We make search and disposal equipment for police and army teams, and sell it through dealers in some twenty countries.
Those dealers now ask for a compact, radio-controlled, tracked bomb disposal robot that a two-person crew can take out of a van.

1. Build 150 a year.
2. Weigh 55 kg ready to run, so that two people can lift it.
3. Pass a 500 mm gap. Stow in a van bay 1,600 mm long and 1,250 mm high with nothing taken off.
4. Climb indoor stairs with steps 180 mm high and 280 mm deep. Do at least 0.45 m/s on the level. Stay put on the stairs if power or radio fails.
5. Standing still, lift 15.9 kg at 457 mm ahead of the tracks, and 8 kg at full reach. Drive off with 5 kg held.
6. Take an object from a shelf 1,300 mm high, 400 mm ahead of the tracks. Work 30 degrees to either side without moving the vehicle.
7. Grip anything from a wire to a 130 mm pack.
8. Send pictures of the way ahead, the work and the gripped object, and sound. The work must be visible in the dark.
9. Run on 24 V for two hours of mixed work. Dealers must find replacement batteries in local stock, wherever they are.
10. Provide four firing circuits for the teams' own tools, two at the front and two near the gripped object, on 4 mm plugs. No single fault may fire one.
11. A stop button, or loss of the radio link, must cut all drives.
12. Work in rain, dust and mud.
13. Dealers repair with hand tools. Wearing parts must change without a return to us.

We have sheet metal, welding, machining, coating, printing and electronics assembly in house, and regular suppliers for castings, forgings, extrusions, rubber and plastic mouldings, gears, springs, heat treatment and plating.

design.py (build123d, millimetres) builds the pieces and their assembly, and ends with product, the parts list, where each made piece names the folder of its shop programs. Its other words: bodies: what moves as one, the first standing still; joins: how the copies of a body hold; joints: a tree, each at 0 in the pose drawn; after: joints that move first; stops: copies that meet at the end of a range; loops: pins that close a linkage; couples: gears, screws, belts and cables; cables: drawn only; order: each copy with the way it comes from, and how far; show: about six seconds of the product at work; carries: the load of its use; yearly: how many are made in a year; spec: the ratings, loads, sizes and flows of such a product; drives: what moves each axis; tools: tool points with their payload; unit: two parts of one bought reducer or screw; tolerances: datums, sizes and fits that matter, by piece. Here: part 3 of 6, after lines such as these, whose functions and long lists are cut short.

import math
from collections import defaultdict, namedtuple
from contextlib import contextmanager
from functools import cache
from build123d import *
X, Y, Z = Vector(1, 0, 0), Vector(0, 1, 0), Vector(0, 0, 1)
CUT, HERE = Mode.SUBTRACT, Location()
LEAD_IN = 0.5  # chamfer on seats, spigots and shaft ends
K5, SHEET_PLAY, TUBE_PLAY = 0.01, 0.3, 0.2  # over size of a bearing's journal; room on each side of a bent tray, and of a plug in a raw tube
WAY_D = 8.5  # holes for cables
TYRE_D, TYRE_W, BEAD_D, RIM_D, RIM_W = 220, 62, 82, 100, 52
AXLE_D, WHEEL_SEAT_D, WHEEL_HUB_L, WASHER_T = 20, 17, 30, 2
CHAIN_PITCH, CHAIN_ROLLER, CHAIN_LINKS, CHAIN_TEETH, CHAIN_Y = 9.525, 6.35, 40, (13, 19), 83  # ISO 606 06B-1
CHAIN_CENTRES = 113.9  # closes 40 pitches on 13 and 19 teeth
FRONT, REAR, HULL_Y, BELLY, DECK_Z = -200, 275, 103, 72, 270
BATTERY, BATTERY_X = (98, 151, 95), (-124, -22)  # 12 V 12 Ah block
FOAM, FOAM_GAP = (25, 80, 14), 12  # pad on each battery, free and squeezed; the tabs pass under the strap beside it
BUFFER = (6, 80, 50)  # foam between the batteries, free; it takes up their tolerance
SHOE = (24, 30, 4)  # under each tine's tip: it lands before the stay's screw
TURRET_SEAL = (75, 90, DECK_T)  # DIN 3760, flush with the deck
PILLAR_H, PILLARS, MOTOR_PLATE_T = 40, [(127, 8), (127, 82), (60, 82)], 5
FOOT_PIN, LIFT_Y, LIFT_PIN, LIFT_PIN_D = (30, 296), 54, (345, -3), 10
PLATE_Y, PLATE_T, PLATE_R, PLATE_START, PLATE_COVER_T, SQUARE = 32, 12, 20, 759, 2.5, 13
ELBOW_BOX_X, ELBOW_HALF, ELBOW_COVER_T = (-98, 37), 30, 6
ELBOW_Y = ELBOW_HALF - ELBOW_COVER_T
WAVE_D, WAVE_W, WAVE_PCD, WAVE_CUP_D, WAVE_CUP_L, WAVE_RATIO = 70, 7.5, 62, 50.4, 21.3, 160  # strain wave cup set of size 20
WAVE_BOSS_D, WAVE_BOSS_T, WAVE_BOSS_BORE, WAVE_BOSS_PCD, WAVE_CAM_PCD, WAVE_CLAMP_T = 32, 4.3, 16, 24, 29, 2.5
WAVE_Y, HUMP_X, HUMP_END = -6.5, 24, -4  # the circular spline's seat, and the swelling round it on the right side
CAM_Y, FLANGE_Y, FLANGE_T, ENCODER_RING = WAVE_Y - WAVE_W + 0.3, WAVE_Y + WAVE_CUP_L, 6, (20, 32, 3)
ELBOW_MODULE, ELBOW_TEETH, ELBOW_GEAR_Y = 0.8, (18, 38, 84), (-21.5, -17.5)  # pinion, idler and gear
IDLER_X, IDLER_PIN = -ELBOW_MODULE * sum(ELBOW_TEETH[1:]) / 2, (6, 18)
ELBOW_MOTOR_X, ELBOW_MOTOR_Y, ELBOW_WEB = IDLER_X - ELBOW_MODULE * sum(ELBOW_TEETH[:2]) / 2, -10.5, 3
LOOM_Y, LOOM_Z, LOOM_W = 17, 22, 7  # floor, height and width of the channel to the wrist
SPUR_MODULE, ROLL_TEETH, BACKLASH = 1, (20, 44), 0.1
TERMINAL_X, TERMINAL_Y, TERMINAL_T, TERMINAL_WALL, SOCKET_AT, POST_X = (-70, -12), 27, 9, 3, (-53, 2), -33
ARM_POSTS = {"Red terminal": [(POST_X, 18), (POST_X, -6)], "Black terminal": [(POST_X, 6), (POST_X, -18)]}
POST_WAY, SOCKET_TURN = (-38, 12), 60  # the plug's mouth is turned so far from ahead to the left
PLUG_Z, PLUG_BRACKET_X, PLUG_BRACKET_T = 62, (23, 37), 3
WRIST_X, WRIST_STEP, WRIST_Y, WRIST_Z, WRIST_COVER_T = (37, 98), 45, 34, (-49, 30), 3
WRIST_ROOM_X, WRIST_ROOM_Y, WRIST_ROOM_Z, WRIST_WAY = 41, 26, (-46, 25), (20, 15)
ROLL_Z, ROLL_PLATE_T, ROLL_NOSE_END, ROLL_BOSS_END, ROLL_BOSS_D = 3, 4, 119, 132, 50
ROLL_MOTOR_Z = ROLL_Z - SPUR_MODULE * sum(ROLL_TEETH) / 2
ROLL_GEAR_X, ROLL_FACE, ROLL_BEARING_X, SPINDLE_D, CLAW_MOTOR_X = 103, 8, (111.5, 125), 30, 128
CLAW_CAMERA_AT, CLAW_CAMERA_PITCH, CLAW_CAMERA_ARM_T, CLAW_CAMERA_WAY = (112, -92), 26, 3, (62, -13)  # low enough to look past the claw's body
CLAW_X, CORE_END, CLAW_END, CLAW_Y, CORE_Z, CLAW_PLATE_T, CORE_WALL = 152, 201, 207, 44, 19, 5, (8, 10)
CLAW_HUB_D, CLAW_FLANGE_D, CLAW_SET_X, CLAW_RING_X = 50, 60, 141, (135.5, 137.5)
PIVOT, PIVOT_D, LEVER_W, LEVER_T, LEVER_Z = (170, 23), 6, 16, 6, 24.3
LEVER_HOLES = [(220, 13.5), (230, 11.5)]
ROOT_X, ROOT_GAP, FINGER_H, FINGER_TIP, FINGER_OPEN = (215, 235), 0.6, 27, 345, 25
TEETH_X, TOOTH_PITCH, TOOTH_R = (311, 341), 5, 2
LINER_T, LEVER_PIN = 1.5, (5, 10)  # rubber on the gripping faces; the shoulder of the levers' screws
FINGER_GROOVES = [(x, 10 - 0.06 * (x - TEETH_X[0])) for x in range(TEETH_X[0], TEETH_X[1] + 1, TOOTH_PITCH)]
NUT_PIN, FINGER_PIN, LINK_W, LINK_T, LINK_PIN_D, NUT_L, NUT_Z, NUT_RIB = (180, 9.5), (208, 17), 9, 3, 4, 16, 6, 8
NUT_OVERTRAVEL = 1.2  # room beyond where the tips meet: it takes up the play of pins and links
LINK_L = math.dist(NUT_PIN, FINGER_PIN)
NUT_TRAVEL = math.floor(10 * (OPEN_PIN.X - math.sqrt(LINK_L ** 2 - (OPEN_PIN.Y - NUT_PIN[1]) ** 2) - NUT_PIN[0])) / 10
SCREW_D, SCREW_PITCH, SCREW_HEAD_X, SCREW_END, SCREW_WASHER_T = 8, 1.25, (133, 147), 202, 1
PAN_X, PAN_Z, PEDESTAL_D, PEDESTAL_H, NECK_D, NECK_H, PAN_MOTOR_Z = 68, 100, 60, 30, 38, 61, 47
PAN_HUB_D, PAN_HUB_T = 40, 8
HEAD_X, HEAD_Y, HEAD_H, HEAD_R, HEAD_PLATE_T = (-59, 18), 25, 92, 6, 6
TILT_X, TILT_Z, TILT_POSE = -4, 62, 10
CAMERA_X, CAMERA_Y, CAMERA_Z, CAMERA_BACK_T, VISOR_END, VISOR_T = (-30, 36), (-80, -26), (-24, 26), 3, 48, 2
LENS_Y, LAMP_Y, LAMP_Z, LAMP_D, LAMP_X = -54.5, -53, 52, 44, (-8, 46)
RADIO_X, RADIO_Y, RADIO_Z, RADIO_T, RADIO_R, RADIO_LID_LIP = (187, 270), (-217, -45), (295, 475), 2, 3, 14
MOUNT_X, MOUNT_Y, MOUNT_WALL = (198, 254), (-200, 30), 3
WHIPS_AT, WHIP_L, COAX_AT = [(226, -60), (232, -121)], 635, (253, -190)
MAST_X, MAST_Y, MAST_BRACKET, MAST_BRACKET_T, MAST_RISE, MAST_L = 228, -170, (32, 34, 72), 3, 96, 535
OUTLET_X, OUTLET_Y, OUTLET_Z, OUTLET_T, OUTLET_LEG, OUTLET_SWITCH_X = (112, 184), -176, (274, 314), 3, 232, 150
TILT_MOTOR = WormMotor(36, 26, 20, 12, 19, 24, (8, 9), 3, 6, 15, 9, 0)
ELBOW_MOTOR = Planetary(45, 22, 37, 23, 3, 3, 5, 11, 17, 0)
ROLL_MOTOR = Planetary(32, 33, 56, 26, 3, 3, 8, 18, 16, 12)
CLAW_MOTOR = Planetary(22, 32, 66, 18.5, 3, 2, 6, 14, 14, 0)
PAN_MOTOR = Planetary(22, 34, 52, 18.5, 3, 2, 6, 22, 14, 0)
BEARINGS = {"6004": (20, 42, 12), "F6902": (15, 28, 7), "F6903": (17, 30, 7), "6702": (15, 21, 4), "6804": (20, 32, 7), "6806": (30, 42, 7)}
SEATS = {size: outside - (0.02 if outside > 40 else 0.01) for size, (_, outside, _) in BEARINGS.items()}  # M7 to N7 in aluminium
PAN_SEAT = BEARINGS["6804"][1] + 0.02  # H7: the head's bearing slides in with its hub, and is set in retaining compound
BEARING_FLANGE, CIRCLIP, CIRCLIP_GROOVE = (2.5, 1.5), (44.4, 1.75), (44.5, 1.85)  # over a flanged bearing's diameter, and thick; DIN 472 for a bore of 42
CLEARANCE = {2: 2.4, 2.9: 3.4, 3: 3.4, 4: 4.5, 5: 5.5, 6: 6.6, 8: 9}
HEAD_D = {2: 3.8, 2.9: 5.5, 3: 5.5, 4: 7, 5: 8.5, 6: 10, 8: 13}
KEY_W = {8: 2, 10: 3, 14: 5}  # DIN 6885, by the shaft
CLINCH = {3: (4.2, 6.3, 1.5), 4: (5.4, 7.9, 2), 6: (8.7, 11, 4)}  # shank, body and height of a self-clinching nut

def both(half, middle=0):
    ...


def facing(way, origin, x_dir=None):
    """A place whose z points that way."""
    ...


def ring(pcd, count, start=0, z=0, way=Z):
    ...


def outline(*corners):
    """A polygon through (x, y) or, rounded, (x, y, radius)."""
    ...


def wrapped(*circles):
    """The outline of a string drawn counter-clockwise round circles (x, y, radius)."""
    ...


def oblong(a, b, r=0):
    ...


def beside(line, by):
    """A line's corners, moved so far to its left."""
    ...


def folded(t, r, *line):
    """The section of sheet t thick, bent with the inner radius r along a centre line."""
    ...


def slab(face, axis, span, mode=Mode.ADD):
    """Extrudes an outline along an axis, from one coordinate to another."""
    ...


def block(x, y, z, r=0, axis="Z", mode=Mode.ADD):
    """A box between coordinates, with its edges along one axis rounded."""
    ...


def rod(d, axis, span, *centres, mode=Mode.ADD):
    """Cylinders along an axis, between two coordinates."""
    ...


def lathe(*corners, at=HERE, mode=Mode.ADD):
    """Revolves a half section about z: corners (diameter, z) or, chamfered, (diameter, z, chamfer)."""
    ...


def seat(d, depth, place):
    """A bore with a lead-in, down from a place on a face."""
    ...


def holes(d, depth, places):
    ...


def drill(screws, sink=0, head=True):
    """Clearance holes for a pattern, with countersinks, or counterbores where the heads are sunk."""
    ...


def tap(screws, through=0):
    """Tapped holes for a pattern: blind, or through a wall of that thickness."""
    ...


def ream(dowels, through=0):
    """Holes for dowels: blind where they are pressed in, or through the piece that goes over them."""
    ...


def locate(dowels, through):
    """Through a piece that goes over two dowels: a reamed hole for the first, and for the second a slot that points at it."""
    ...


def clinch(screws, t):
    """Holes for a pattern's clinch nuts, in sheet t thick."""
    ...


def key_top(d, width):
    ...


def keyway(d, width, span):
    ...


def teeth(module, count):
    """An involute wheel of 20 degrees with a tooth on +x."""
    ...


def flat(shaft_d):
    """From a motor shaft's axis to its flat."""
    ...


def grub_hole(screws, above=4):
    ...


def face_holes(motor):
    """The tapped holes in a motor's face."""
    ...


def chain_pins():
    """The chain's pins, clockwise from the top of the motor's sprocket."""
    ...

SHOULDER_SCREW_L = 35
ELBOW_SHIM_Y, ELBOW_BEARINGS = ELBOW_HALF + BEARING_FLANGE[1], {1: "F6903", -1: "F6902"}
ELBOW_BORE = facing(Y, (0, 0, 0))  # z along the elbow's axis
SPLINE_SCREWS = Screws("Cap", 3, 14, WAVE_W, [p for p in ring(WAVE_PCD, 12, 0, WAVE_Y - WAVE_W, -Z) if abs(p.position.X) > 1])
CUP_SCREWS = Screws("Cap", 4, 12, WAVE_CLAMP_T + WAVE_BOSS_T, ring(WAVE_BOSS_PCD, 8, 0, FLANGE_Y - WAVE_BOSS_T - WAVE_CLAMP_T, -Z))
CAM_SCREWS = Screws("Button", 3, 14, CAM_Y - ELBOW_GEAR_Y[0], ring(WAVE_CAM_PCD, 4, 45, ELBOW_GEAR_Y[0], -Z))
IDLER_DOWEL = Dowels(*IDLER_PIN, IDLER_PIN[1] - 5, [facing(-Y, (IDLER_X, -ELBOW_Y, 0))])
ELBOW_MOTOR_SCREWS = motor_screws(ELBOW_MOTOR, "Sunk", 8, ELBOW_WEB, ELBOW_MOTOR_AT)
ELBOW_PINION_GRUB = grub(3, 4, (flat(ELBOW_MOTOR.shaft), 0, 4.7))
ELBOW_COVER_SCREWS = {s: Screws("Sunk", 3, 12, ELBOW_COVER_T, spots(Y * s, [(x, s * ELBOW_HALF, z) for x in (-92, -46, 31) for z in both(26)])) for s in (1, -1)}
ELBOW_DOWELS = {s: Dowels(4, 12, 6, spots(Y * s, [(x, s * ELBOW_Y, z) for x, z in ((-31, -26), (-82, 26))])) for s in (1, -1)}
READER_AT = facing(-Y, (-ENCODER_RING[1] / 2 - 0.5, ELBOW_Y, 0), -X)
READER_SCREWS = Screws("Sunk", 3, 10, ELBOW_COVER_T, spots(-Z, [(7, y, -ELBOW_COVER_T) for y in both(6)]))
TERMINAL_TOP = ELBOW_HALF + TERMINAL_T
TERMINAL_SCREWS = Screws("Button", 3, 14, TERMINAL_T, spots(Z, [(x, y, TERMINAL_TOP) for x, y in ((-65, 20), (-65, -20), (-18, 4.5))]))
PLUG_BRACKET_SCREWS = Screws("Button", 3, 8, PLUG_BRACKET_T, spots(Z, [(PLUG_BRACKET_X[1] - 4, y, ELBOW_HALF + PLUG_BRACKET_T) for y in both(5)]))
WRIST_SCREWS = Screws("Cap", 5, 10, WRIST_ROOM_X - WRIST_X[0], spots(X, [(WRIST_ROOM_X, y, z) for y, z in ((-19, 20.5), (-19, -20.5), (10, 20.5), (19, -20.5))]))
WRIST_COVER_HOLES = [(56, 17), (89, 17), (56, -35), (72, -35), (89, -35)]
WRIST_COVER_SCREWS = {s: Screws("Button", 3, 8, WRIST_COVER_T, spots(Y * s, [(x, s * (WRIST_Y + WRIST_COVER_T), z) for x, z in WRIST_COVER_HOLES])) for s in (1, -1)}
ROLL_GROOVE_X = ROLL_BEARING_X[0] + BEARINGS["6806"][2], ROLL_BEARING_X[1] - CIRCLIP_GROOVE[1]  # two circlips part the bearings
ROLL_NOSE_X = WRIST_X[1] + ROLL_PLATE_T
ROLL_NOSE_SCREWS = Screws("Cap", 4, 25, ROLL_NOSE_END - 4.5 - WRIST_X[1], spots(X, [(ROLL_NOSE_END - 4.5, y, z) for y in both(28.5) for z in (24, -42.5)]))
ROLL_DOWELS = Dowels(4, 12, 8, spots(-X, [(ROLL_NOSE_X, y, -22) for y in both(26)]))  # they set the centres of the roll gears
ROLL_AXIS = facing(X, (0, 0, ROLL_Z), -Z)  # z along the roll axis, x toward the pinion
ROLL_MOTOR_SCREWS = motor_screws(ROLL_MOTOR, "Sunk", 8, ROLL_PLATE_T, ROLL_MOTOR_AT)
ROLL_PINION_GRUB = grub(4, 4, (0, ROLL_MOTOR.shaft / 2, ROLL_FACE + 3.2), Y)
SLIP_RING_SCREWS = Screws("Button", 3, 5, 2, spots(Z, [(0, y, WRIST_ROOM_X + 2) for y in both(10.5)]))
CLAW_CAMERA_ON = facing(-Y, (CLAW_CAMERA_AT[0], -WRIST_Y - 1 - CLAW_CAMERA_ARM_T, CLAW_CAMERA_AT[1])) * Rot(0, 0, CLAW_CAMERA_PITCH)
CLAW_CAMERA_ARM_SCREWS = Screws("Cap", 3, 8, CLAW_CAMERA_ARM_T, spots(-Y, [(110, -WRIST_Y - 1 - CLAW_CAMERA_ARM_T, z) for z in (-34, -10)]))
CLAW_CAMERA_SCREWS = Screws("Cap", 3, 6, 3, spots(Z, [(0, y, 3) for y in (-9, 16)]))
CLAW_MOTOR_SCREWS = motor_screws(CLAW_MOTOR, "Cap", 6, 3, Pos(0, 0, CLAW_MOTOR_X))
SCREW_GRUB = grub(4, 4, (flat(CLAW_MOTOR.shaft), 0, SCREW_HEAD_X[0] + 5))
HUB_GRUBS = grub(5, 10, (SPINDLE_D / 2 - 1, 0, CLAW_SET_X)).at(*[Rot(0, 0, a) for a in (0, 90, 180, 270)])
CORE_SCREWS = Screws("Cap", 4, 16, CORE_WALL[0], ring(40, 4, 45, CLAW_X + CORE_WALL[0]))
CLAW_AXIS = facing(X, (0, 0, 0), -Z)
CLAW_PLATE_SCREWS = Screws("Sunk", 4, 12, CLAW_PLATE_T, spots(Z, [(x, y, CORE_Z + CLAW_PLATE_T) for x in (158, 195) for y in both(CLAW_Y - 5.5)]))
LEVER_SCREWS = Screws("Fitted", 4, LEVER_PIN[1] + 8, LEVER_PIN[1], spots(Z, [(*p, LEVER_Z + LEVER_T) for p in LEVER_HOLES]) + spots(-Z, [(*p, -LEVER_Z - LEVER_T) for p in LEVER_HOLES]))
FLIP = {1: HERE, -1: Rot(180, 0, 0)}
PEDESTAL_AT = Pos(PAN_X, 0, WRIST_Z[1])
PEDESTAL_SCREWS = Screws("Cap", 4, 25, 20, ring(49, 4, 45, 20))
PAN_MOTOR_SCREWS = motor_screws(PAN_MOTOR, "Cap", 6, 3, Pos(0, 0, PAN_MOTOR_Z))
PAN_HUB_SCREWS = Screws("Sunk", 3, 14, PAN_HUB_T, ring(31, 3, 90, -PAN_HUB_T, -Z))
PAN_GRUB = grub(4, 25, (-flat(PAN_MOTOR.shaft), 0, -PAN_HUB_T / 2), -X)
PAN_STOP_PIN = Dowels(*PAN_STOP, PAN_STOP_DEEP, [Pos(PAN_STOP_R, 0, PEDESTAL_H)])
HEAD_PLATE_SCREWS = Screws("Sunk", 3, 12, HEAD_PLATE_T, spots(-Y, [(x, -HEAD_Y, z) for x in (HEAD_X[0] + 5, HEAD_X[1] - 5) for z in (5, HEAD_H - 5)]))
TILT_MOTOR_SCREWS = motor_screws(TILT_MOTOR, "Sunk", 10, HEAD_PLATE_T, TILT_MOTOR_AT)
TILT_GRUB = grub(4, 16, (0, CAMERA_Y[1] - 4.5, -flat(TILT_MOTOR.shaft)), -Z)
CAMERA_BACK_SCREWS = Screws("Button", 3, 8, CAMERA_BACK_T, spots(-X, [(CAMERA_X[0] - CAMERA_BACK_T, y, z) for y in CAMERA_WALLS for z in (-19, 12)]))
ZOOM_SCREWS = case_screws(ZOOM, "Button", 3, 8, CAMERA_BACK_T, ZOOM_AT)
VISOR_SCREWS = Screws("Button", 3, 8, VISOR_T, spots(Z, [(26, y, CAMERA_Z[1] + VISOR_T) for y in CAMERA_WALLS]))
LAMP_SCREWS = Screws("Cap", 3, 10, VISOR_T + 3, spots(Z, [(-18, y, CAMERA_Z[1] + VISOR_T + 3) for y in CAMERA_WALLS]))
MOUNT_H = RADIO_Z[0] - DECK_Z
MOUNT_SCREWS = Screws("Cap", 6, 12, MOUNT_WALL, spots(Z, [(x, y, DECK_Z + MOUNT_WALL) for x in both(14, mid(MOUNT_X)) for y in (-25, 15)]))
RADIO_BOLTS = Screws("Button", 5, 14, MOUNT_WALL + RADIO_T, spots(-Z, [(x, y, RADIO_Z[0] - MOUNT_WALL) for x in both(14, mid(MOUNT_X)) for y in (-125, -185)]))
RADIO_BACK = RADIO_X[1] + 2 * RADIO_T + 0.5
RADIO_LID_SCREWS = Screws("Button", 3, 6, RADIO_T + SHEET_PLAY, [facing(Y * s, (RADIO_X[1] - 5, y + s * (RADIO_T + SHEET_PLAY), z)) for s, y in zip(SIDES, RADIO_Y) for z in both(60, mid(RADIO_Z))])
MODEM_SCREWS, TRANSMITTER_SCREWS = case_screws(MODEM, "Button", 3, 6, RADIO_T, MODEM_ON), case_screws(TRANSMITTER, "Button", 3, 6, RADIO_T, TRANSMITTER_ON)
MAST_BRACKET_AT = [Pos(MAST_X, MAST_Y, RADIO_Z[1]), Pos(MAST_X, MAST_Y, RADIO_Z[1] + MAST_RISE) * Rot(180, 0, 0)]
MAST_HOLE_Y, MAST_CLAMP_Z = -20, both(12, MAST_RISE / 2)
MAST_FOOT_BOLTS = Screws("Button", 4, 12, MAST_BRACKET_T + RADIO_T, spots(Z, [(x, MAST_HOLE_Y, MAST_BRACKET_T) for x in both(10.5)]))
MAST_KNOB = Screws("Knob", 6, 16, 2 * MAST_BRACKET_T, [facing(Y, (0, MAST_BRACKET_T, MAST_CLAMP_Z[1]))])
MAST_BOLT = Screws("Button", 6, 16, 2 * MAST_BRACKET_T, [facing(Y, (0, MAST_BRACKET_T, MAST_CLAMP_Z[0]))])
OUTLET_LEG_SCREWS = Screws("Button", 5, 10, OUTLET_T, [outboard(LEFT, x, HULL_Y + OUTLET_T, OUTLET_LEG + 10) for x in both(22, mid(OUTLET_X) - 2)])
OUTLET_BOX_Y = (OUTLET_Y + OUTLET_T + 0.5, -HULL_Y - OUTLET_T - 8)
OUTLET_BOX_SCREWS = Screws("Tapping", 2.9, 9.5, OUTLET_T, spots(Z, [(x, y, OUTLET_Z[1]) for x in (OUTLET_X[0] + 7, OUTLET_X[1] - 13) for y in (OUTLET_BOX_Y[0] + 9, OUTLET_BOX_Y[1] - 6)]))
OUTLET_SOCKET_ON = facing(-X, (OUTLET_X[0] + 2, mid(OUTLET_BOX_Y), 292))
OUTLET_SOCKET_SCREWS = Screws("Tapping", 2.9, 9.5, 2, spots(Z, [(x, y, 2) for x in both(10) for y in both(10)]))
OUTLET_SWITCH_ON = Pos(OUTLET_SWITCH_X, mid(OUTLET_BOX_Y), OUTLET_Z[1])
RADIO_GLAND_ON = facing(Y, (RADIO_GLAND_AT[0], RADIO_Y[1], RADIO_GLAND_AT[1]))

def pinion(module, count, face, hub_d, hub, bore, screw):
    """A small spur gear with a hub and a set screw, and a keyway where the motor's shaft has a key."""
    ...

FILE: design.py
def make_elbow_shaft():
    end, rim, neck = PLATE_Y + PLATE_T - 0.5, FLANGE_Y + FLANGE_T, ENCODER_RING[0] - 0.02
    (thin, _, _), (thick, _, wide) = BEARINGS["F6902"], BEARINGS["F6903"]
    with BuildPart() as shaft:
        lathe((0, -end), (thin + K5, -end, 1.2), (thin + K5, WAVE_Y), (WAVE_BOSS_BORE - 0.02, WAVE_Y), (WAVE_BOSS_BORE - 0.02, FLANGE_Y), (WAVE_BOSS_D, FLANGE_Y, 0.3), (WAVE_BOSS_D, rim, 0.3),
              (neck, rim), (neck, ELBOW_SHIM_Y - wide, 0.3), (thick + K5, ELBOW_SHIM_Y - wide), (thick + K5, end, 2.2), (0, end))
        for span in ((PLATE_Y, end), (-end, -PLATE_Y)):
            slab(Face(oblong(both(thick), both(thick)).outer_wire(), [oblong(both(SQUARE / 2 - 0.01), both(SQUARE / 2 - 0.01)).outer_wire()]), "Z", span, CUT)
        tap(CUP_SCREWS, FLANGE_T)
    return shaft.part


# ======== Elbow: the flexspline stands still with the boom, and the circular spline carries the forearm round it
def make_flexspline_clamp():
    top = FLANGE_Y - WAVE_BOSS_T
    with BuildPart() as clamp:
        lathe((WAVE_BOSS_BORE + 0.2, top - WAVE_CLAMP_T), (WAVE_BOSS_D, top - WAVE_CLAMP_T), (WAVE_BOSS_D, top), (WAVE_BOSS_BORE + 0.2, top))
        drill(CUP_SCREWS)
    return clamp.part


def make_elbow_gear():
    (low, high), (_, d, wide) = ELBOW_GEAR_Y, BEARINGS["6702"]
    with BuildPart() as gear:
        slab(teeth(ELBOW_MODULE, ELBOW_TEETH[2]), "Z", ELBOW_GEAR_Y)
        lathe((0, high), (35, high), (35, CAM_Y), (d - 0.04, CAM_Y), (d - 0.04, WAVE_Y - wide, 0.3), (0, WAVE_Y - wide))
        rod(18, "Z", (low, WAVE_Y), mode=CUT)
        seat(SEATS["6702"], wide, facing(-Z, (0, 0, low)))
        drill(CAM_SCREWS)
    return gear.part


def make_elbow_idler():
    ends = (0.2 - ELBOW_Y, ELBOW_MOTOR_Y - ELBOW_WEB - 0.2)
    with BuildPart() as idler:
        slab(teeth(ELBOW_MODULE, ELBOW_TEETH[1]), "Z", ELBOW_GEAR_Y)
        rod(12, "Z", ends)
        seat(IDLER_PIN[0] + 0.05, ends[1] - ends[0], facing(-Z, (0, 0, ends[0])))
    return idler.part


def make_elbow_pinion():
    face = (ELBOW_MOTOR_Y - ELBOW_GEAR_Y[1], ELBOW_MOTOR_Y - ELBOW_GEAR_Y[0])
    return pinion(ELBOW_MODULE, ELBOW_TEETH[0], face, 12, (2.4, face[0]), ELBOW_MOTOR.shaft, ELBOW_PINION_GRUB)


def elbow_outline(hump):
    """The elbow's box from the side, with or without the swelling round the circular spline."""
    top = [(ELBOW_BOX_X[1], ELBOW_HALF), *[(HUMP_X, ELBOW_HALF, 9), (0, 40.2, WAVE_D / 2 + 2), (-HUMP_X, ELBOW_HALF, 9)] * hump, (ELBOW_BOX_X[0], ELBOW_HALF, 3)]
    return outline(*top, *[(p[0], -p[1], *p[2:]) for p in top[::-1]])

def make_elbow_housing():
    web, cup, high = ELBOW_MOTOR_Y - ELBOW_WEB, WAVE_CUP_D + 2.6, 22
    with BuildPart() as housing:
        slab(elbow_outline(False), "Y", both(ELBOW_Y))
        slab(elbow_outline(True), "Y", (-ELBOW_Y, HUMP_END))
        # From the right: the strain wave set and the gears
        rod(WAVE_D + 0.01, "Y", (-ELBOW_Y, WAVE_Y), mode=CUT)
        rod(cup, "Y", (WAVE_Y, FLANGE_Y + 0.8), mode=CUT)
        rod(WAVE_BOSS_D + 2, "Y", (FLANGE_Y, ELBOW_Y), mode=CUT)
        block((-92, -10), (-ELBOW_Y, web), both(18), 12, "Y", CUT)
        # From the left: the motor, the leads, and their channel to the wrist
        slab(outline((ELBOW_MOTOR_X - 23, -high - 1, 23), (-37.5, -high - 1, 5.5), (-37.5, high + 1, 5.5), (ELBOW_MOTOR_X - 23, high + 1, 23)), "Y", (ELBOW_MOTOR_Y, ELBOW_Y), CUT)
        block((-50, -cup / 2 - 2), (3, ELBOW_Y), both(high), 5.5, "Y", CUT)
        block((-40, -10), (LOOM_Y, ELBOW_Y), both(11), mode=CUT)
        slab(folded(LOOM_W, 30, (-40, LOOM_Z - 5), (-16, LOOM_Z), (12, LOOM_Z), (ELBOW_BOX_X[1] + 3, WRIST_WAY[1] - 1)), "Y", (LOOM_Y, ELBOW_Y), CUT)
        rod(ELBOW_MOTOR.boss + 0.05, "Y", (web, ELBOW_MOTOR_Y), (ELBOW_MOTOR_X, 0), mode=CUT)
        rod(IDLER_PIN[0] + 0.2, "Y", (web, ELBOW_MOTOR_Y), (IDLER_X, 0), mode=CUT)  # clears the pin, which the lid carries
        rod(23, "Z", (high - 4, ELBOW_HALF), SOCKET_AT, mode=CUT)
        rod(WAY_D, "Z", (high - 4, ELBOW_HALF), POST_WAY, mode=CUT)
        drill(ELBOW_MOTOR_SCREWS)
        for screws in (SPLINE_SCREWS.at(ELBOW_BORE), *ELBOW_COVER_SCREWS.values(), TERMINAL_SCREWS._replace(places=TERMINAL_SCREWS.places[1:]), PLUG_BRACKET_SCREWS, WRIST_SCREWS._replace(places=WRIST_SCREWS.places[2:])):
            tap(screws)
        tap(WRIST_SCREWS._replace(places=WRIST_SCREWS.places[:2]), 12)
        tap(TERMINAL_SCREWS._replace(places=TERMINAL_SCREWS.places[:1]), ELBOW_HALF - high)  # through to the motor's room
        for dowels in ELBOW_DOWELS.values():
            ream(dowels)
    return housing.part


def elbow_side(s):
    with BuildPart() as side:
        slab(elbow_outline(s < 0), "Y", (s * ELBOW_Y, s * ELBOW_HALF))
        seat(SEATS[ELBOW_BEARINGS[s]], ELBOW_COVER_T, facing(Y * s, (0, s * ELBOW_HALF, 0)))
        drill(ELBOW_COVER_SCREWS[s])
        locate(ELBOW_DOWELS[s], ELBOW_COVER_T)
        if s > 0:
            rod(ELBOW_MOTOR.d + 2, "Y", (ELBOW_Y, ELBOW_MOTOR_Y + ELBOW_MOTOR.length + 0.5), (ELBOW_MOTOR_X, 0), mode=CUT)
            drill(READER_SCREWS.at(READER_AT))
        else:
            rod(IDLER_DOWEL.tight, "Y", (-ELBOW_HALF, -ELBOW_Y), (IDLER_X, 0), mode=CUT)
    return side.part


def make_elbow_cover():
    return elbow_side(1)


def make_elbow_lid():
    return elbow_side(-1)


def make_terminal_plate():  # an insulator, hollow underneath for the posts' nuts and leads
    (rear, front), notch, thick, room = TERMINAL_X, -HUMP_X - 2, (ELBOW_HALF, TERMINAL_TOP), (ELBOW_HALF, TERMINAL_TOP - TERMINAL_WALL)
    with BuildPart() as plate:
        slab(outline((rear, -TERMINAL_Y, 1.5), (notch, -TERMINAL_Y, 1.5), (notch, HUMP_END + 1, 3.5), (front, HUMP_END + 1, 1.5), (front, TERMINAL_Y, 1.5), (rear, TERMINAL_Y, 1.5)), "Z", thick)
        slab(wrapped((*SOCKET_AT, 15), (POST_X, -18, 5), (POST_X, 18, 5)), "Z", room, CUT)
        block((POST_X, front), both(3.3, POST_WAY[1]), room, mode=CUT)  # the head's lead leaves, potted
        rod(22.4, "Z", thick, SOCKET_AT, mode=CUT)
        rod(CLEARANCE[4], "Z", thick, *sum(ARM_POSTS.values(), []), mode=CUT)
        drill(TERMINAL_SCREWS)
    return plate.part


def make_plug_bracket():
    t, (x0, x1) = PLUG_BRACKET_T, PLUG_BRACKET_X
    with BuildPart() as bracket:
        slab(folded(t, t, (x1, ELBOW_HALF + t / 2), (x0 + t / 2, ELBOW_HALF + t / 2), (x0 + t / 2, PLUG_Z + 16)), "Y", both(19))
        rod(22.4, "X", (x0, x0 + t), (0, PLUG_Z), mode=CUT)
        drill(PLUG_BRACKET_SCREWS)
    return bracket.part


# ======== Wrist
def make_wrist_housing():
    with BuildPart() as housing:
        block((WRIST_STEP, WRIST_X[1]), both(WRIST_Y), WRIST_Z, 2, "X")
        block((WRIST_X[0], WRIST_STEP), both(ELBOW_HALF), WRIST_Z)
        block((WRIST_ROOM_X, WRIST_X[1]), both(WRIST_ROOM_Y), WRIST_ROOM_Z, 8, "X", CUT)
        block((52, 92), both(WRIST_Y), (-29, 11), 6, "Y", CUT)  # windows under the covers
        rod(WAY_D, "X", (WRIST_X[0], WRIST_ROOM_X), WRIST_WAY, mode=CUT)
        rod(PAN_MOTOR.d + 2, "Z", (WRIST_ROOM_Z[1], WRIST_Z[1]), (PAN_X, 0), mode=CUT)
        rod(WAY_D, "Z", (WRIST_Z[0], WRIST_ROOM_Z[0]), CLAW_CAMERA_WAY, mode=CUT)
        drill(WRIST_SCREWS)
        tap(SLIP_RING_SCREWS.at(ROLL_AXIS), WRIST_ROOM_X - WRIST_X[0])
        tap(PEDESTAL_SCREWS.at(PEDESTAL_AT), 7)
        tap(ROLL_NOSE_SCREWS)
        for screws in WRIST_COVER_SCREWS.values():
            tap(screws, WRIST_Y - WRIST_ROOM_Y)
    return housing.part


def make_wrist_cover():
    with BuildPart() as cover:
        block((WRIST_STEP + 1, WRIST_X[1]), both(WRIST_COVER_T / 2), (WRIST_Z[0] + 2, WRIST_Z[1] - 2), 1.5, "Y")
        rod(CLEARANCE[3], "Y", both(WRIST_COVER_T / 2), *WRIST_COVER_HOLES, mode=CUT)
    return cover.part


def make_roll_motor_plate():
    thick = (WRIST_X[1], ROLL_NOSE_X)
    with BuildPart() as plate:
        block(thick, both(WRIST_Y - 1), (WRIST_Z[0] + 1.5, WRIST_Z[1] - 1), 2, "X")
        rod(CLAW_MOTOR.d + 3, "X", thick, (0, ROLL_Z), mode=CUT)
        rod(ROLL_MOTOR.boss + 0.05, "X", thick, (0, ROLL_MOTOR_Z), mode=CUT)
        drill(ROLL_MOTOR_SCREWS)
        drill(ROLL_NOSE_SCREWS)
        locate(ROLL_DOWELS, ROLL_PLATE_T)
    return plate.part


def make_roll_nose():
    with BuildPart() as nose:
        block((ROLL_NOSE_X, ROLL_NOSE_END), both(WRIST_Y + 1), (WRIST_Z[0], WRIST_Z[1] + 3), 3, "X")
        chamfer(nose.edges().group_by(Axis.X)[-1], 2)
        rod(ROLL_BOSS_D, "X", (ROLL_NOSE_END, ROLL_BOSS_END), (0, ROLL_Z))
        rod(49, "X", (ROLL_NOSE_X, ROLL_BEARING_X[0]), (0, ROLL_Z), mode=CUT)  # the gears' room
        rod(25, "X", (ROLL_NOSE_X, ROLL_BEARING_X[0]), (0, ROLL_MOTOR_Z), mode=CUT)
        rod(19, "X", (ROLL_NOSE_X, ROLL_NOSE_END - 1.5), (0, ROLL_MOTOR_Z), mode=CUT)
        for way, x in ((-X, ROLL_BEARING_X[0]), (X, ROLL_BOSS_END)):
            seat(SEATS["6806"], ROLL_BOSS_END - ROLL_NOSE_END, facing(way, (x, 0, ROLL_Z)))
        for x in ROLL_GROOVE_X:
            rod(CIRCLIP_GROOVE[0], "X", (x, x + CIRCLIP_GROOVE[1]), (0, ROLL_Z), mode=CUT)
        drill(ROLL_NOSE_SCREWS, ROLL_NOSE_END - WRIST_X[1] - ROLL_NOSE_SCREWS.grip)
        ream(ROLL_DOWELS)
        tap(CLAW_CAMERA_ARM_SCREWS)
    return nose.part


def make_claw_camera_arm():
    screws = CLAW_CAMERA_SCREWS.at(CLAW_CAMERA_ON)
    low, high, top = [(p.position.X, p.position.Z, 7) for p in (*screws.places, CLAW_CAMERA_ARM_SCREWS.places[1])]
    with BuildPart() as arm:
        slab(wrapped(low, top, high), "Y", (-WRIST_Y - 1 - CLAW_CAMERA_ARM_T, -WRIST_Y - 1))
        drill(CLAW_CAMERA_ARM_SCREWS)
        tap(screws, CLAW_CAMERA_ARM_T)
    return arm.part


def make_roll_spindle():
    gear, end, wall, room = ROLL_GEAR_X + ROLL_FACE, CLAW_X - 0.5, CLAW_MOTOR_X + CLAW_MOTOR_SCREWS.grip, CLAW_MOTOR.d + 1
    with BuildPart() as spindle:
        slab(teeth(SPUR_MODULE, ROLL_TEETH[1]), "Z", (ROLL_GEAR_X, gear))
        lathe((0, gear), (33, gear), (33, ROLL_BEARING_X[0]), (SPINDLE_D + K5, ROLL_BEARING_X[0]), (SPINDLE_D + K5, end, LEAD_IN), (0, end))
        seat(room, CLAW_MOTOR_X - ROLL_GEAR_X, facing(-Z, (0, 0, ROLL_GEAR_X)))
        seat(room, end - wall, Pos(0, 0, end))
        rod(CLAW_MOTOR.boss + 0.1, "Z", (CLAW_MOTOR_X, wall), mode=CUT)
        drill(CLAW_MOTOR_SCREWS)
        with PolarLocations(SPINDLE_D / 2, len(HUB_GRUBS.places)), Locations((0, 0, CLAW_SET_X)):
            Box(2, SPINDLE_D, 8, mode=CUT)  # flats for the hub's set screws
    return spindle.part


def make_roll_pinion():
    return pinion(SPUR_MODULE, ROLL_TEETH[0], (0, ROLL_FACE), 17, (ROLL_FACE, ROLL_FACE + 6.4), ROLL_MOTOR.shaft, ROLL_PINION_GRUB)


# ======== Claw
def make_claw_hub():
    start, bore = ROLL_BOSS_END, SPINDLE_D + 0.04
    with BuildPart() as hub:
        lathe((bore, start, LEAD_IN), (33.5, start), (33.5, start + 1), (CLAW_HUB_D, start + 1, 1), *[(CLAW_HUB_D - deep, x) for x, deep in zip(sorted(CLAW_RING_X * 2), (0, 2, 2, 0))],
              (CLAW_HUB_D, CLAW_X - 5), (CLAW_FLANGE_D, CLAW_X - 5, LEAD_IN), (CLAW_FLANGE_D, CLAW_X, LEAD_IN), (bore, CLAW_X))
        grub_hole(HUB_GRUBS, 1)
        tap(CORE_SCREWS)
    return hub.part


def make_claw_core():
    with BuildPart() as core:
        block((CLAW_X, CORE_END), both(CLAW_Y), both(CORE_Z), 1.5)
        block((CLAW_X + CORE_WALL[0], CORE_END + 20), both(CLAW_Y - CORE_WALL[1]), both(CORE_Z), 6.5, mode=CUT)
        rod(SCREW_D + 0.3, "X", (CLAW_X, CLAW_X + CORE_WALL[0]), mode=CUT)
        drill(CORE_SCREWS.at(CLAW_AXIS))
        tap(CLAW_PLATE_SCREWS.at(*FLIP.values()))
    return core.part


def make_claw_plate():
    thick, rear = (CORE_Z, CORE_Z + CLAW_PLATE_T), NUT_PIN[0] - NUT_L / 2
    with BuildPart() as plate:
        slab(outline((CLAW_X, -CLAW_Y, 1.5), (CLAW_END, -CLAW_Y, 7), (CLAW_END, CLAW_Y, 7), (CLAW_X, CLAW_Y, 1.5)), "Z", thick)
        block((rear - NUT_OVERTRAVEL, rear + NUT_L + NUT_TRAVEL + 0.1), both(NUT_RIB / 2 + 0.1), thick, NUT_RIB / 2 + 0.1, mode=CUT)  # guides the nut, and stops it when the claw is open
        rod(PIVOT_D + 0.05, "Z", thick, *[(PIVOT[0], y) for y in both(PIVOT[1])], mode=CUT)
        drill(CLAW_PLATE_SCREWS)
    return plate.part


def make_finger_lever():
    with BuildPart() as lever:
        slab(wrapped((*PIVOT, LEVER_W / 2), (*LEVER_HOLES[1], LEVER_W / 2 - 1)), "Z", both(LEVER_T / 2))
        rod(PIVOT_D + 0.05, "Z", both(LEVER_T / 2), PIVOT, mode=CUT)
        rod(LEVER_PIN[0], "Z", both(LEVER_T / 2), *LEVER_HOLES, mode=CUT)
    return lever.part


LINER_LINE = [(257, LINER_T / 2 + ROOT_GAP), (281, 17), (307, LINER_T / 2), (FINGER_TIP, LINER_T / 2)]


def make_finger_liner():
    with BuildPart() as liner:
        slab(folded(LINER_T, 8, *LINER_LINE), "Z", both(FINGER_H / 2))
    return liner.part


def make_finger():
    g, (x0, x1), (px, py) = ROOT_GAP, ROOT_X, FINGER_PIN
    back = beside(LINER_LINE, LINER_T / 2)
    blade = outline((x1, g), (back[0][0] - (back[0][1] - g) * (back[1][0] - back[0][0]) / (back[1][1] - back[0][1]), g, 3), (*back[1], 8 + LINER_T), (*back[2], 8), back[3], (FINGER_TIP, 7, 1), (310, 9, 20), (281, 26, 12), (252, 10, 12), (x1, 16))
    with BuildPart() as finger:
        slab(outline((x0, g), (x1, g), (x1, 16), (x1 - 10, py + 5.5, 3), (x0, py + 5.5)), "Z", both(LEVER_Z))
        slab(outline((x0, 2), (x0 + 2, 2), (x0 + 2, py + 5.5), (px - 5.5, py + 5.5, 5.5), (px - 5.5, py - 5.5, 5.5), (x0, py - 5.5, 6.5)), "Z", both(NUT_Z))  # tongue for the links
        slab(blade, "Z", both(FINGER_H / 2))
        rod(2 * TOOTH_R, "Z", both(FINGER_H / 2), *FINGER_GROOVES, mode=CUT)
        rod(LINK_PIN_D + 0.05, "Z", both(NUT_Z), FINGER_PIN, mode=CUT)
        holes(LEVER_PIN[0], LEVER_PIN[1] + 1, LEVER_SCREWS.places)
        tap(LEVER_SCREWS)
    return finger.part


def make_claw_link():
    with BuildPart() as link:
        slab(wrapped((0, 0, LINK_W / 2), (LINK_L, 0, LINK_W / 2)), "Z", both(LINK_T / 2))
        rod(LINK_PIN_D + 0.05, "Z", both(LINK_T / 2), (0, 0), (LINK_L, 0), mode=CUT)
    return link.part


def make_claw_nut():
    long = both(NUT_L / 2, NUT_PIN[0])
    with BuildPart() as nut:
        block(long, both(NUT_PIN[1] + 5), both(NUT_Z), 3)
        block(long, both(NUT_RIB / 2), both(CORE_Z + CLAW_PLATE_T - 0.5), NUT_RIB / 2)
        rod(SCREW_D, "X", long, mode=CUT)
        rod(LINK_PIN_D + 0.05, "Z", both(NUT_Z), *[(NUT_PIN[0], y) for y in both(NUT_PIN[1])], mode=CUT)
    return nut.part


SCREW_THREAD = (CLAW_X + CORE_WALL[0], SCREW_END)


def make_claw_screw():
    (low, high), start, floor = SCREW_HEAD_X, SCREW_THREAD[0], CLAW_MOTOR_X + CLAW_MOTOR.out + 0.5
    with BuildPart() as screw:
        lathe((CLAW_MOTOR.shaft, low), (13, low), (13, high), (SCREW_D, high), (SCREW_D, start - 3), (6.2, start - 3), (6.2, start), (SCREW_D, start), (SCREW_D, SCREW_END, 0.8), (0, SCREW_END), (0, floor), (CLAW_MOTOR.shaft, floor))
        grub_hole(SCREW_GRUB)
    return screw.part


# ======== Camera head
def make_pedestal():
    bore, wide = PAN_SEAT, BEARINGS["6804"][2]
    room, pilot, wall = PAN_MOTOR.d + 1, PAN_MOTOR.boss + 0.1, PAN_MOTOR_Z + PAN_MOTOR_SCREWS.grip
    with BuildPart() as pedestal:
        lathe((room, 0, LEAD_IN), (PEDESTAL_D, 0, 1), (PEDESTAL_D, PEDESTAL_H, 1), (NECK_D, PEDESTAL_H), (NECK_D, NECK_H, LEAD_IN), (bore, NECK_H, LEAD_IN), (bore, NECK_H - wide), (bore - 3, NECK_H - wide), (bore - 3, wall), (pilot, wall), (pilot, PAN_MOTOR_Z), (room, PAN_MOTOR_Z))
        drill(PEDESTAL_SCREWS, PEDESTAL_H - PEDESTAL_SCREWS.grip)
        drill(PAN_MOTOR_SCREWS)
        ream(PAN_STOP_PIN)
    return pedestal.part


def make_pan_hub():
    d, _, wide = BEARINGS["6804"]
    shoulder = WRIST_Z[1] + NECK_H - PAN_Z
    with BuildPart() as hub:
        lathe((PAN_MOTOR.shaft, shoulder - wide), (d + K5, shoulder - wide, LEAD_IN), (d + K5, shoulder), (d + 3, shoulder), (d + 3, -PAN_HUB_T), (PAN_HUB_D, -PAN_HUB_T), (PAN_HUB_D, 0, LEAD_IN), (PAN_MOTOR.shaft, 0))
        drill(PAN_HUB_SCREWS)
        grub_hole(PAN_GRUB)
    return hub.part


HEAD_WAY = (HEAD_X[0], -4, 30)  # the head's cable enters at the back


def make_head_housing():
    start = HEAD_PLATE_T - HEAD_Y
    with BuildPart() as housing:
        block(HEAD_X, (start, HEAD_Y), (0, HEAD_H), HEAD_R, "Y")
        fillet(housing.edges().group_by(Axis.Y)[-1], 3)
        block((HEAD_X[0] + 4, HEAD_X[1] - 4), (start, HEAD_Y - 3), (7, HEAD_H - 4), 10, "Y", CUT)
        rod(WAY_D, "X", (HEAD_X[0], HEAD_X[0] + 4), HEAD_WAY[1:], mode=CUT)
        rod(3.4, "Y", (HEAD_Y - 3, HEAD_Y), (HEAD_X[1] - 22, 12), mode=CUT)  # breather
        tap(HEAD_PLATE_SCREWS)
        tap(PAN_HUB_SCREWS, 10)
    return housing.part


def make_head_plate():
    thick = (-HEAD_Y, HEAD_PLATE_T - HEAD_Y)
    with BuildPart() as plate:
        block(HEAD_X, thick, (0, HEAD_H), HEAD_R, "Y")
        rod(TILT_MOTOR.boss + 0.1, "Y", thick, (TILT_X, TILT_Z), mode=CUT)
        drill(HEAD_PLATE_SCREWS)
        drill(TILT_MOTOR_SCREWS)
    return plate.part


def make_camera_shell():
    with BuildPart() as shell:
        block(CAMERA_X, CAMERA_Y, CAMERA_Z, 1.5, "X")
        block((CAMERA_X[0], CAMERA_X[1] - 3), both(19, LENS_Y), both(19), 8.5, "X", CUT)
        seat(28, 3, facing(X, (CAMERA_X[1], LENS_Y, 0)))
        rod(TILT_MOTOR.shaft, "Y", (LENS_Y, CAMERA_Y[1]), mode=CUT)
        grub_hole(TILT_GRUB, 6)
        tap(CAMERA_BACK_SCREWS)
        tap(VISOR_SCREWS)
        tap(LAMP_SCREWS)
    return shell.part


def make_camera_back():
    thick = (CAMERA_X[0] - CAMERA_BACK_T, CAMERA_X[0])
    with BuildPart() as back:
        block(thick, CAMERA_Y, CAMERA_Z, 1.5, "X")
        rod(WAY_D, "X", thick, (LENS_Y, 0), mode=CUT)
        drill(CAMERA_BACK_SCREWS)
        drill(ZOOM_SCREWS)
    return back.part


def make_visor():
    with BuildPart() as visor:
        block((CAMERA_X[0] - CAMERA_BACK_T, VISOR_END), (CAMERA_Y[0] - 2, CAMERA_Y[1]), (CAMERA_Z[1], CAMERA_Z[1] + VISOR_T), 1.5)
        drill(VISOR_SCREWS)
        drill(LAMP_SCREWS)
    return visor.part


# ======== Radio and power outlet
def tray(base, rim, y, z, r, closed):
    """A tray of sheet with its floor at x = base and four walls out to x = rim. y and z are its outside."""
    t, way = RADIO_T, math.copysign(1, rim - base)
    floor, bend = base + way * t / 2, r + t
    with BuildPart() as box:
        slab(folded(t, r, (rim, y[0] + t / 2), (floor, y[0] + t / 2), (floor, y[1] - t / 2), (rim, y[1] - t / 2)), "Z", (z[0] + bend, z[1] - bend))
        slab(folded(t, r, (rim, z[0] + t / 2), (floor, z[0] + t / 2), (floor, z[1] - t / 2), (rim, z[1] - t / 2)), "Y", (y[0] + bend, y[1] - bend))
        if closed:  # the walls widen past the corner reliefs until they nearly meet
            wall = (base + way * (bend + 1), rim)
            for k, inward in ((0, 1), (1, -1)):
                block(wall, sorted((y[k], y[k] + inward * t)), (z[0] + t + 0.4, z[1] - t - 0.4))
                block(wall, (y[0] + 0.4, y[1] - 0.4), sorted((z[k], z[k] + inward * t)))
    return box.part


def make_radio_box():
    top = (RADIO_Z[1] - RADIO_T, RADIO_Z[1])
    with BuildPart() as box:
        add(tray(*RADIO_X, RADIO_Y, RADIO_Z, RADIO_R, True))
        rod(10.4, "Z", top, *WHIPS_AT, mode=CUT)
        rod(8.4, "Z", top, COAX_AT, mode=CUT)
        holes(12.4, RADIO_T, [RADIO_GLAND_ON])
        drill(RADIO_BOLTS)
        drill(MAST_FOOT_BOLTS.at(MAST_BRACKET_AT[0]))
        clinch(RADIO_LID_SCREWS, RADIO_T)
    return box.part


def make_radio_lid():
    grow = lambda span, by: (span[0] - by, span[1] + by)
    with BuildPart() as lid:
        add(tray(RADIO_BACK, RADIO_BACK - RADIO_LID_LIP, grow(RADIO_Y, RADIO_T + SHEET_PLAY), grow(RADIO_Z, RADIO_T + SHEET_PLAY), RADIO_T, False))
        for screws in (RADIO_LID_SCREWS, MODEM_SCREWS, TRANSMITTER_SCREWS):
            drill(screws)
    return lid.part


def make_radio_mount():
    w = MOUNT_WALL
    with BuildPart() as mount:
        block(MOUNT_X, MOUNT_Y, (DECK_Z, RADIO_Z[0]))
        block((MOUNT_X[0] + w, MOUNT_X[1] - w), MOUNT_Y, (DECK_Z + w, RADIO_Z[0] - w), mode=CUT)
        for screws in (MOUNT_SCREWS, RADIO_BOLTS):
            drill(screws, MOUNT_H - w)
    return mount.part


def make_mast_bracket():
    (wide, foot, high), t = MAST_BRACKET, MAST_BRACKET_T
    with BuildPart() as bracket:
        slab(folded(t, t + 1, (-foot, t / 2), (-t / 2, t / 2), (-t / 2, high)), "X", both(wide / 2))
        rod(8.4, "Z", (0, t), (0, MAST_HOLE_Y), mode=CUT)
        drill(MAST_FOOT_BOLTS)
        drill(MAST_KNOB)
        drill(MAST_BOLT)
    return bracket.part


def make_outlet_hood():
    t = OUTLET_T
    inner, outer, top = -HULL_Y - t / 2, OUTLET_Y + t / 2, OUTLET_Z[1] - t / 2
    with BuildPart() as hood:
        slab(folded(t, t, (inner, OUTLET_LEG), (inner, top), (outer, top), (outer, OUTLET_Z[0])), "X", OUTLET_X)
        drill(OUTLET_LEG_SCREWS)
        drill(OUTLET_BOX_SCREWS)
        holes(12.4, t, [OUTLET_SWITCH_ON])
    return hood.part


def make_outlet_box():
    x, y, z, w = (OUTLET_X[0] + 2, OUTLET_X[1] - 8), (OUTLET_BOX_Y[0] + 3, OUTLET_BOX_Y[1]), (OUTLET_Z[0], OUTLET_Z[1] - OUTLET_T), 2.5
    flange = OUTLET_SOCKET_SCREWS.at(OUTLET_SOCKET_ON)
    with BuildPart() as box:
        block(x, y, z, 2)
        block((x[0] + w, x[1] - w), (y[0] + w, y[1] - w), (z[0] + w, z[1]), 1, mode=CUT)
        rod(8, "Z", (z[0] + w, z[1]), *[(p.position.X, p.position.Y) for p in OUTLET_BOX_SCREWS.places])
        holes(2.3, 9.5, OUTLET_BOX_SCREWS.down(OUTLET_T))
        rod(7, "X", (x[0], x[0] + 10), *[(p.position.Y, p.position.Z) for p in flange.places])
        holes(16.5, w, [OUTLET_SOCKET_ON])
        holes(2.3, 8.5, flange.down(flange.grip))
        holes(6.5, w, [facing(X, (x[1], *tuple(OUTLET_SOCKET_ON.position)[1:]))])
    return box.part


# ======== Bought parts
def hexagon(across_flats, span, mode=Mode.ADD):
    r = across_flats / math.sqrt(3)
    slab(outline(*[(r * math.cos(k * math.pi / 3), r * math.sin(k * math.pi / 3)) for k in range(6)]), "Z", span, mode)


def make_screw(kind, d, length):
    key = {2: 1.5, 2.9: 2, 3: 2.5, 4: 3, 5: 4, 6: 5, 8: 6}[d]
    shank = [(0, -length), (d, -length, 0.1 * d)]
    with BuildPart() as screw:
        if kind == "Cap":  # ISO 4762
            lathe(*shank, (d, 0), (HEAD_D[d], 0), (HEAD_D[d], d, 0.1 * d), (0, d))
            hexagon(key, (0.45 * d, d), CUT)
        elif kind in ("Button", "Tapping"):  # ISO 7380, ISO 7049
            wide, high = {2.9: (5.5, 2.4), 3: (5.7, 1.65), 4: (7.6, 2.2), 5: (9.5, 2.75), 6: (10.5, 3.3), 8: (14, 4.4)}[d]
            lathe(*shank, (d, 0), (wide, 0), (wide, 0.15 * high), (0.85 * wide, 0.55 * high), (0.55 * wide, high), (0, high))
            hexagon(0.7 * key, (0.3 * high, high), CUT)
        elif kind == "Sunk":  # ISO 10642
            lathe(*shank, (d, -0.62 * d), (2.24 * d, 0), (0, 0))
            hexagon(0.8 * key, (-0.44 * d, 0), CUT)
        elif kind == "Set":  # ISO 4026
            lathe(*shank, (d, 0), (0, 0))
            hexagon(d / 2, (-0.45 * d, 0), CUT)
        elif kind == "Hex":  # ISO 4017
            lathe(*shank, (d, 0), (0, 0))
            hexagon(HEAD_D[d], (0, 2 * d / 3))
        elif kind == "Fitted":  # a shoulder screw
            lathe(*shank, (d, -LEVER_PIN[1]), (LEVER_PIN[0] - 0.02, -LEVER_PIN[1], 0.3), (LEVER_PIN[0] - 0.02, 0), (9, 0), (9, 4, 0.5), (0, 4))
            hexagon(2.5, (1.5, 4), CUT)
        elif kind == "Thumb":
            lathe(*shank, (d, 0), (11, 0), (11, 3), (8, 5), (8, 22), (12, 24), (12, 32, 1), (0, 32))
        elif kind == "Knob":
            lathe(*shank, (d, 0), (13, 0), (13, 6), (28, 8), (28, 16, 3), (0, 16))
            with PolarLocations(17, 6):
                Cylinder(5, 40, mode=CUT)
        elif kind == "Lever":
            lathe(*shank, (d, 0), (13, 0), (13, 16, 1), (0, 16))
            slab(outline((0, 5), (46, 24), (46, 30), (0, 14)), "Y", both(3.5))
    return screw.part

def make_shoulder_screw():  # ISO 7379
    with BuildPart() as screw:
        lathe((0, -SHOULDER_SCREW_L - 13), (8, -SHOULDER_SCREW_L - 13, 0.8), (8, -SHOULDER_SCREW_L), (LIFT_PIN_D - 0.03, -SHOULDER_SCREW_L), (LIFT_PIN_D - 0.03, 0), (16, 0), (16, 7, 0.7), (0, 7))
        hexagon(5, (3, 7), CUT)
    return screw.part


def make_lock_nut(d):  # ISO 10511
    wide, high, top = {4: (7, 3.2, 5), 5: (8, 4.7, 6.2), 6: (10, 5.2, 7), 8: (13, 6.8, 9.2)}[d]
    with BuildPart() as nut:
        hexagon(wide, (0, high))
        lathe((0, high), (0.94 * wide, high), (0.8 * wide, top), (0, top))
        rod(d, "Z", (0, top), mode=CUT)
    return nut.part


def make_clinch_nut(d):
    shank, wide, high = CLINCH[d]
    with BuildPart() as nut:
        lathe((d, -0.9), (shank, -0.9), (shank, 0), (wide, 0), (wide, high), (d, high))
    return nut.part


def make_wing_nut():  # DIN 315, M6
    with BuildPart() as nut:
        lathe((0, 0), (12, 0), (9.6, 7.8), (0, 7.8), at=Rot(0, 0, 90))
        slab(outline((-5, 2), (5, 2), (16, 11, 2), (13.5, 16.5, 2), (3.5, 7.4), (-3.5, 7.4), (-13.5, 16.5, 2), (-16, 11, 2)), "Y", both(1.2))
        rod(6, "Z", (0, 16), mode=CUT)
    return nut.part


PANEL_NUTS = {4: (0.7, 7, 2.2), 8: (0.75, 11, 3), 10: (1, 14, 3), 12: (1.5, 15, 3), 16: (1, 19, 3), 22: (1, 25, 4)}  # pitch, across flats, height


def make_panel_nut(d):
    with BuildPart() as nut:
        hexagon(PANEL_NUTS[d][1], (0, PANEL_NUTS[d][2]))
        rod(d, "Z", (0, PANEL_NUTS[d][2]), mode=CUT)
    return nut.part


def make_ring(bore, d, high):
    """A washer, shim or spacer."""
    with BuildPart() as part:
        lathe((bore, 0), (d, 0), (d, high), (bore, high))
    return part.part


def make_inner_ring(size):
    d, outside, wide = BEARINGS[size]
    return make_ring(d, d + 0.32 * (outside - d), wide)


def make_outer_ring(size):  # with its balls and seals
    d, outside, wide = BEARINGS[size]
    bore, rim = d + 0.32 * (outside - d) + 0.1, outside - 0.32 * (outside - d)
    with BuildPart() as part:
        lathe((bore, 0.3), (rim, 0.3), (rim, 0), (outside, 0), (outside, wide), (rim, wide), (rim, wide - 0.3), (bore, wide - 0.3))
        if size[0] == "F":
            add(Pos(0, 0, wide - BEARING_FLANGE[1]) * make_ring(rim, outside + BEARING_FLANGE[0], BEARING_FLANGE[1]))
    return part.part


def make_bush(bore, d, flange_d, flange, long):
    with BuildPart() as bush:
        lathe((bore + 0.04, flange), (flange_d, flange), (flange_d, 0), (d, 0), (d, -long, 0.4), (bore + 0.04, -long))
    return bush.part


def make_circlip():  # DIN 472, 42 x 1.75
    with BuildPart() as clip:
        rod(CIRCLIP[0], "Z", (0, CIRCLIP[1]))
        rod(37.5, "Z", (0, CIRCLIP[1]), (1, 0), mode=CUT)
        block((0, 30), both(6), (0, CIRCLIP[1]), mode=CUT)
    return clip.part


def make_shaft_seal():  # DIN 3760, 20 x 42 x 7
    with BuildPart() as seal:
        lathe((42, 0, 0.5), (42, 7), (23, 7), (AXLE_D, 3), (AXLE_D, 2), (24, 1), (25, 5), (38, 5), (38, 0))
    return seal.part


def make_turret_seal():  # DIN 3760, its closed side up
    bore, d, high = TURRET_SEAL
    with BuildPart() as seal:
        lathe((d, 0, 0.5), (d, high), (bore + 1, high), (bore, 3), (bore, 2), (bore + 3, 1), (bore + 4, high - 2), (d - 3, high - 2), (d - 3, 0))
    return seal.part


def make_dowel(d, length):  # ISO 8734
    with BuildPart() as pin:
        lathe((0, 0), (d + K5, 0, 0.12 * d), (d + K5, length, 0.12 * d), (0, length))
    return pin.part


def make_key(width, length):  # DIN 6885 A
    with BuildPart() as key:
        slab(oblong(both(width / 2), both(length / 2), width / 2), "X", (0, width))
    return key.part


def make_pillar():
    with BuildPart() as pillar:
        hexagon(10, (0, PILLAR_H))
        holes(5, 12, [Pos(0, 0, PILLAR_H), facing(-Z, (0, 0, 0))])
    return pillar.part


LINK_GRIP, PIVOT_GRIP = 2 * (NUT_Z + 0.1 + LINK_T) + 0.1, 2 * (LEVER_Z + LEVER_T) + 0.1
E_CLIPS = {LINK_PIN_D: (3.2, 7, 0.6), PIVOT_D: (5, 11, 0.7)}  # DIN 6799: groove, outside and thickness, by the pin


def make_clevis_pin(d, grip):
    groove, _, t = E_CLIPS[d]
    with BuildPart() as pin:
        lathe((0, -grip - 2), (d, -grip - 2, 0.3), (d, -grip - t - 0.05), (groove, -grip - t - 0.05), (groove, -grip), (d, -grip), (d, 0), (d + 3, 0), (d + 3, 1.5, 0.3), (0, 1.5))
    return pin.part


def make_e_clip(d):
    groove, outside, t = E_CLIPS[d]
    with BuildPart() as clip:
        lathe((groove, 0), (outside, 0), (outside, t), (groove, t))
        block((0, outside), both(0.42 * groove), (0, t), mode=CUT)
    return clip.part


def make_foam_pad():
    with BuildPart() as pad:
        block(both(FOAM[0] / 2), both(FOAM[1] / 2), (BATTERY[2] + FOAM_GAP - FOAM[2], BATTERY[2] + FOAM_GAP))
    return pad.part


def make_foam_buffer():
    face = -BATTERY[0] / 2
    with BuildPart() as pad:
        block((face - BUFFER[0], face), both(BUFFER[1] / 2), both(BUFFER[2] / 2, BATTERY[2] / 2))
    return pad.part


def make_tine_shoe():
    with BuildPart() as shoe:
        block(both(SHOE[0] / 2), both(SHOE[1] / 2), (0, SHOE[2]), 3)
        chamfer(shoe.edges().group_by(Axis.Z)[-1], 1)
    return shoe.part


def make_tyre():
    r, half, bead = TYRE_D / 2, TYRE_W / 2, RIM_W / 2
    side = [(BEAD_D / 2, bead), (RIM_D / 2 + 1, bead), (RIM_D / 2 + 12, half, 20), (r, half, 14)]
    with BuildPart() as tyre:
        revolve(Plane.XZ * outline(*side, *[(p[0], -p[1], *p[2:]) for p in side[::-1]]), Axis.Z)
        revolve(Plane.XZ * oblong((BEAD_D / 2 + 4, r - 7), both(half - 7), 16), Axis.Z, mode=CUT)
        with PolarLocations(r - 6, 24), Locations((0, 0, half), (0, 0, -half)):
            Box(24, 9, 8, mode=CUT)  # shoulder blocks of the tread
    return tyre.part


def make_wheel_rim():
    bead, web, hub = RIM_W / 2, 2, WHEEL_HUB_L / 2
    side = [(WHEEL_SEAT_D, hub), (30, hub), (30, web), (BEAD_D - 16, web), (BEAD_D - 4, web + 8), (BEAD_D - 4, bead - 3), (BEAD_D + 4, bead + 2.5), (RIM_D - 3, bead + 3), (RIM_D, bead + 1.5), (RIM_D, bead), (BEAD_D, bead)]
    with BuildPart() as rim:
        lathe(*side, *[(d, -z) for d, z in side[::-1]])
        keyway(WHEEL_SEAT_D, 5, both(hub))
        with PolarLocations(24, 4, 45):
            Cylinder(5, 2 * web + 10)  # the bolts that join the two halves
        rod(7, "Z", (web, bead - 2), (0, 31))  # valve
    return rim.part


def make_sprocket(count, bore, key, hub_d, long, set_screw):  # ISO 606 06B-1
    pitch_r, wide = CHAIN_PITCH / 2 / math.sin(math.pi / count), 5.3
    with BuildPart() as sprocket:
        rod(2 * pitch_r + 4, "Z", both(wide / 2))
        for a in range(count):
            slab(Rot(0, 0, 360 * a / count) * wrapped((pitch_r, 0, 0.52 * CHAIN_ROLLER), (pitch_r + 5, 0, 0.52 * CHAIN_ROLLER + 2.2)), "Z", both(wide), CUT)
        rod(hub_d, "Z", (wide / 2 - long, -wide / 2))
        rod(bore, "Z", both(long), mode=CUT)
        keyway(bore, key, both(long))
        grub_hole(set_screw)
    return sprocket.part


@cache
def make_chain():
    pins, plate = chain_pins(), 4.1
    r1, r2 = [CHAIN_PITCH / 2 / math.sin(math.pi / n) for n in CHAIN_TEETH]
    outside, inside = [wrapped((0, 0, r1 + out), (CHAIN_CENTRES, 0, r2 + out)).outer_wire() for out in (plate, -plate)]
    with BuildPart() as chain:
        for s in (1, -1):
            slab(Face(outside, [inside]), "Z", (2.9 * s, 5.4 * s))
        rod(CHAIN_ROLLER, "Z", both(2.9), *[(p.X, p.Y) for p in pins])
    return chain.part


def motor_face(motor):
    rod(motor.boss, "Z", (0, 2))
    holes(motor.thread, thread_depth(motor), face_holes(motor))
    rod(motor.shaft + 0.1, "Z", (-8, 2), mode=CUT)


def thread_depth(motor):
    return 1.5 * motor.thread + 2.5


def make_worm_motor(motor):
    back = motor.end - motor.length
    with BuildPart() as case:
        block((back, motor.end), both(motor.width / 2), (-motor.height, 0), motor.width / 12)
        rod(motor.can_d, "X", (back - motor.can_l + 0.15 * motor.can_l, back), (0, -motor.height / 2))
        rod(motor.can_d - 3, "X", (back - motor.can_l, back), (0, -motor.height / 2))  # brush cap and encoder, and the drive motor's brake
        motor_face(motor)
    return case.part


def make_planetary_motor(motor):
    d = motor.d
    with BuildPart() as case:
        lathe((0, 0), (d, 0, 0.4), (d, -motor.gear, 0.4), (d - 1.4, -motor.gear), (d - 1.4, -motor.gear - 0.6), (d - 0.4, -motor.gear - 0.6), (d - 0.4, -motor.length, 1), (0, -motor.length))
        motor_face(motor)
    return case.part


def make_motor_shaft(motor):
    d = motor.shaft
    with BuildPart() as shaft:
        lathe((0, -7.9), (d, -7.9), (d, motor.out, 0.4), (0, motor.out))
        if motor.key:
            slab(oblong(both(KEY_W[d] / 2), (motor.out - 1 - motor.key, motor.out - 1), KEY_W[d] / 2), "X", (0, key_top(d, KEY_W[d]) - 0.3))
        else:
            block((flat(d), d), both(d), (max(motor.out - 18, 3), motor.out), mode=CUT)
    return shaft.part


def make_circular_spline():
    with BuildPart() as spline:
        lathe((WAVE_CUP_D + 0.5, WAVE_Y - WAVE_W), (WAVE_D - 0.01, WAVE_Y - WAVE_W, LEAD_IN), (WAVE_D - 0.01, WAVE_Y, LEAD_IN), (WAVE_CUP_D + 0.5, WAVE_Y))
        holes(3.5, WAVE_W, ring(WAVE_PCD, 12, 0, WAVE_Y))
    return spline.part
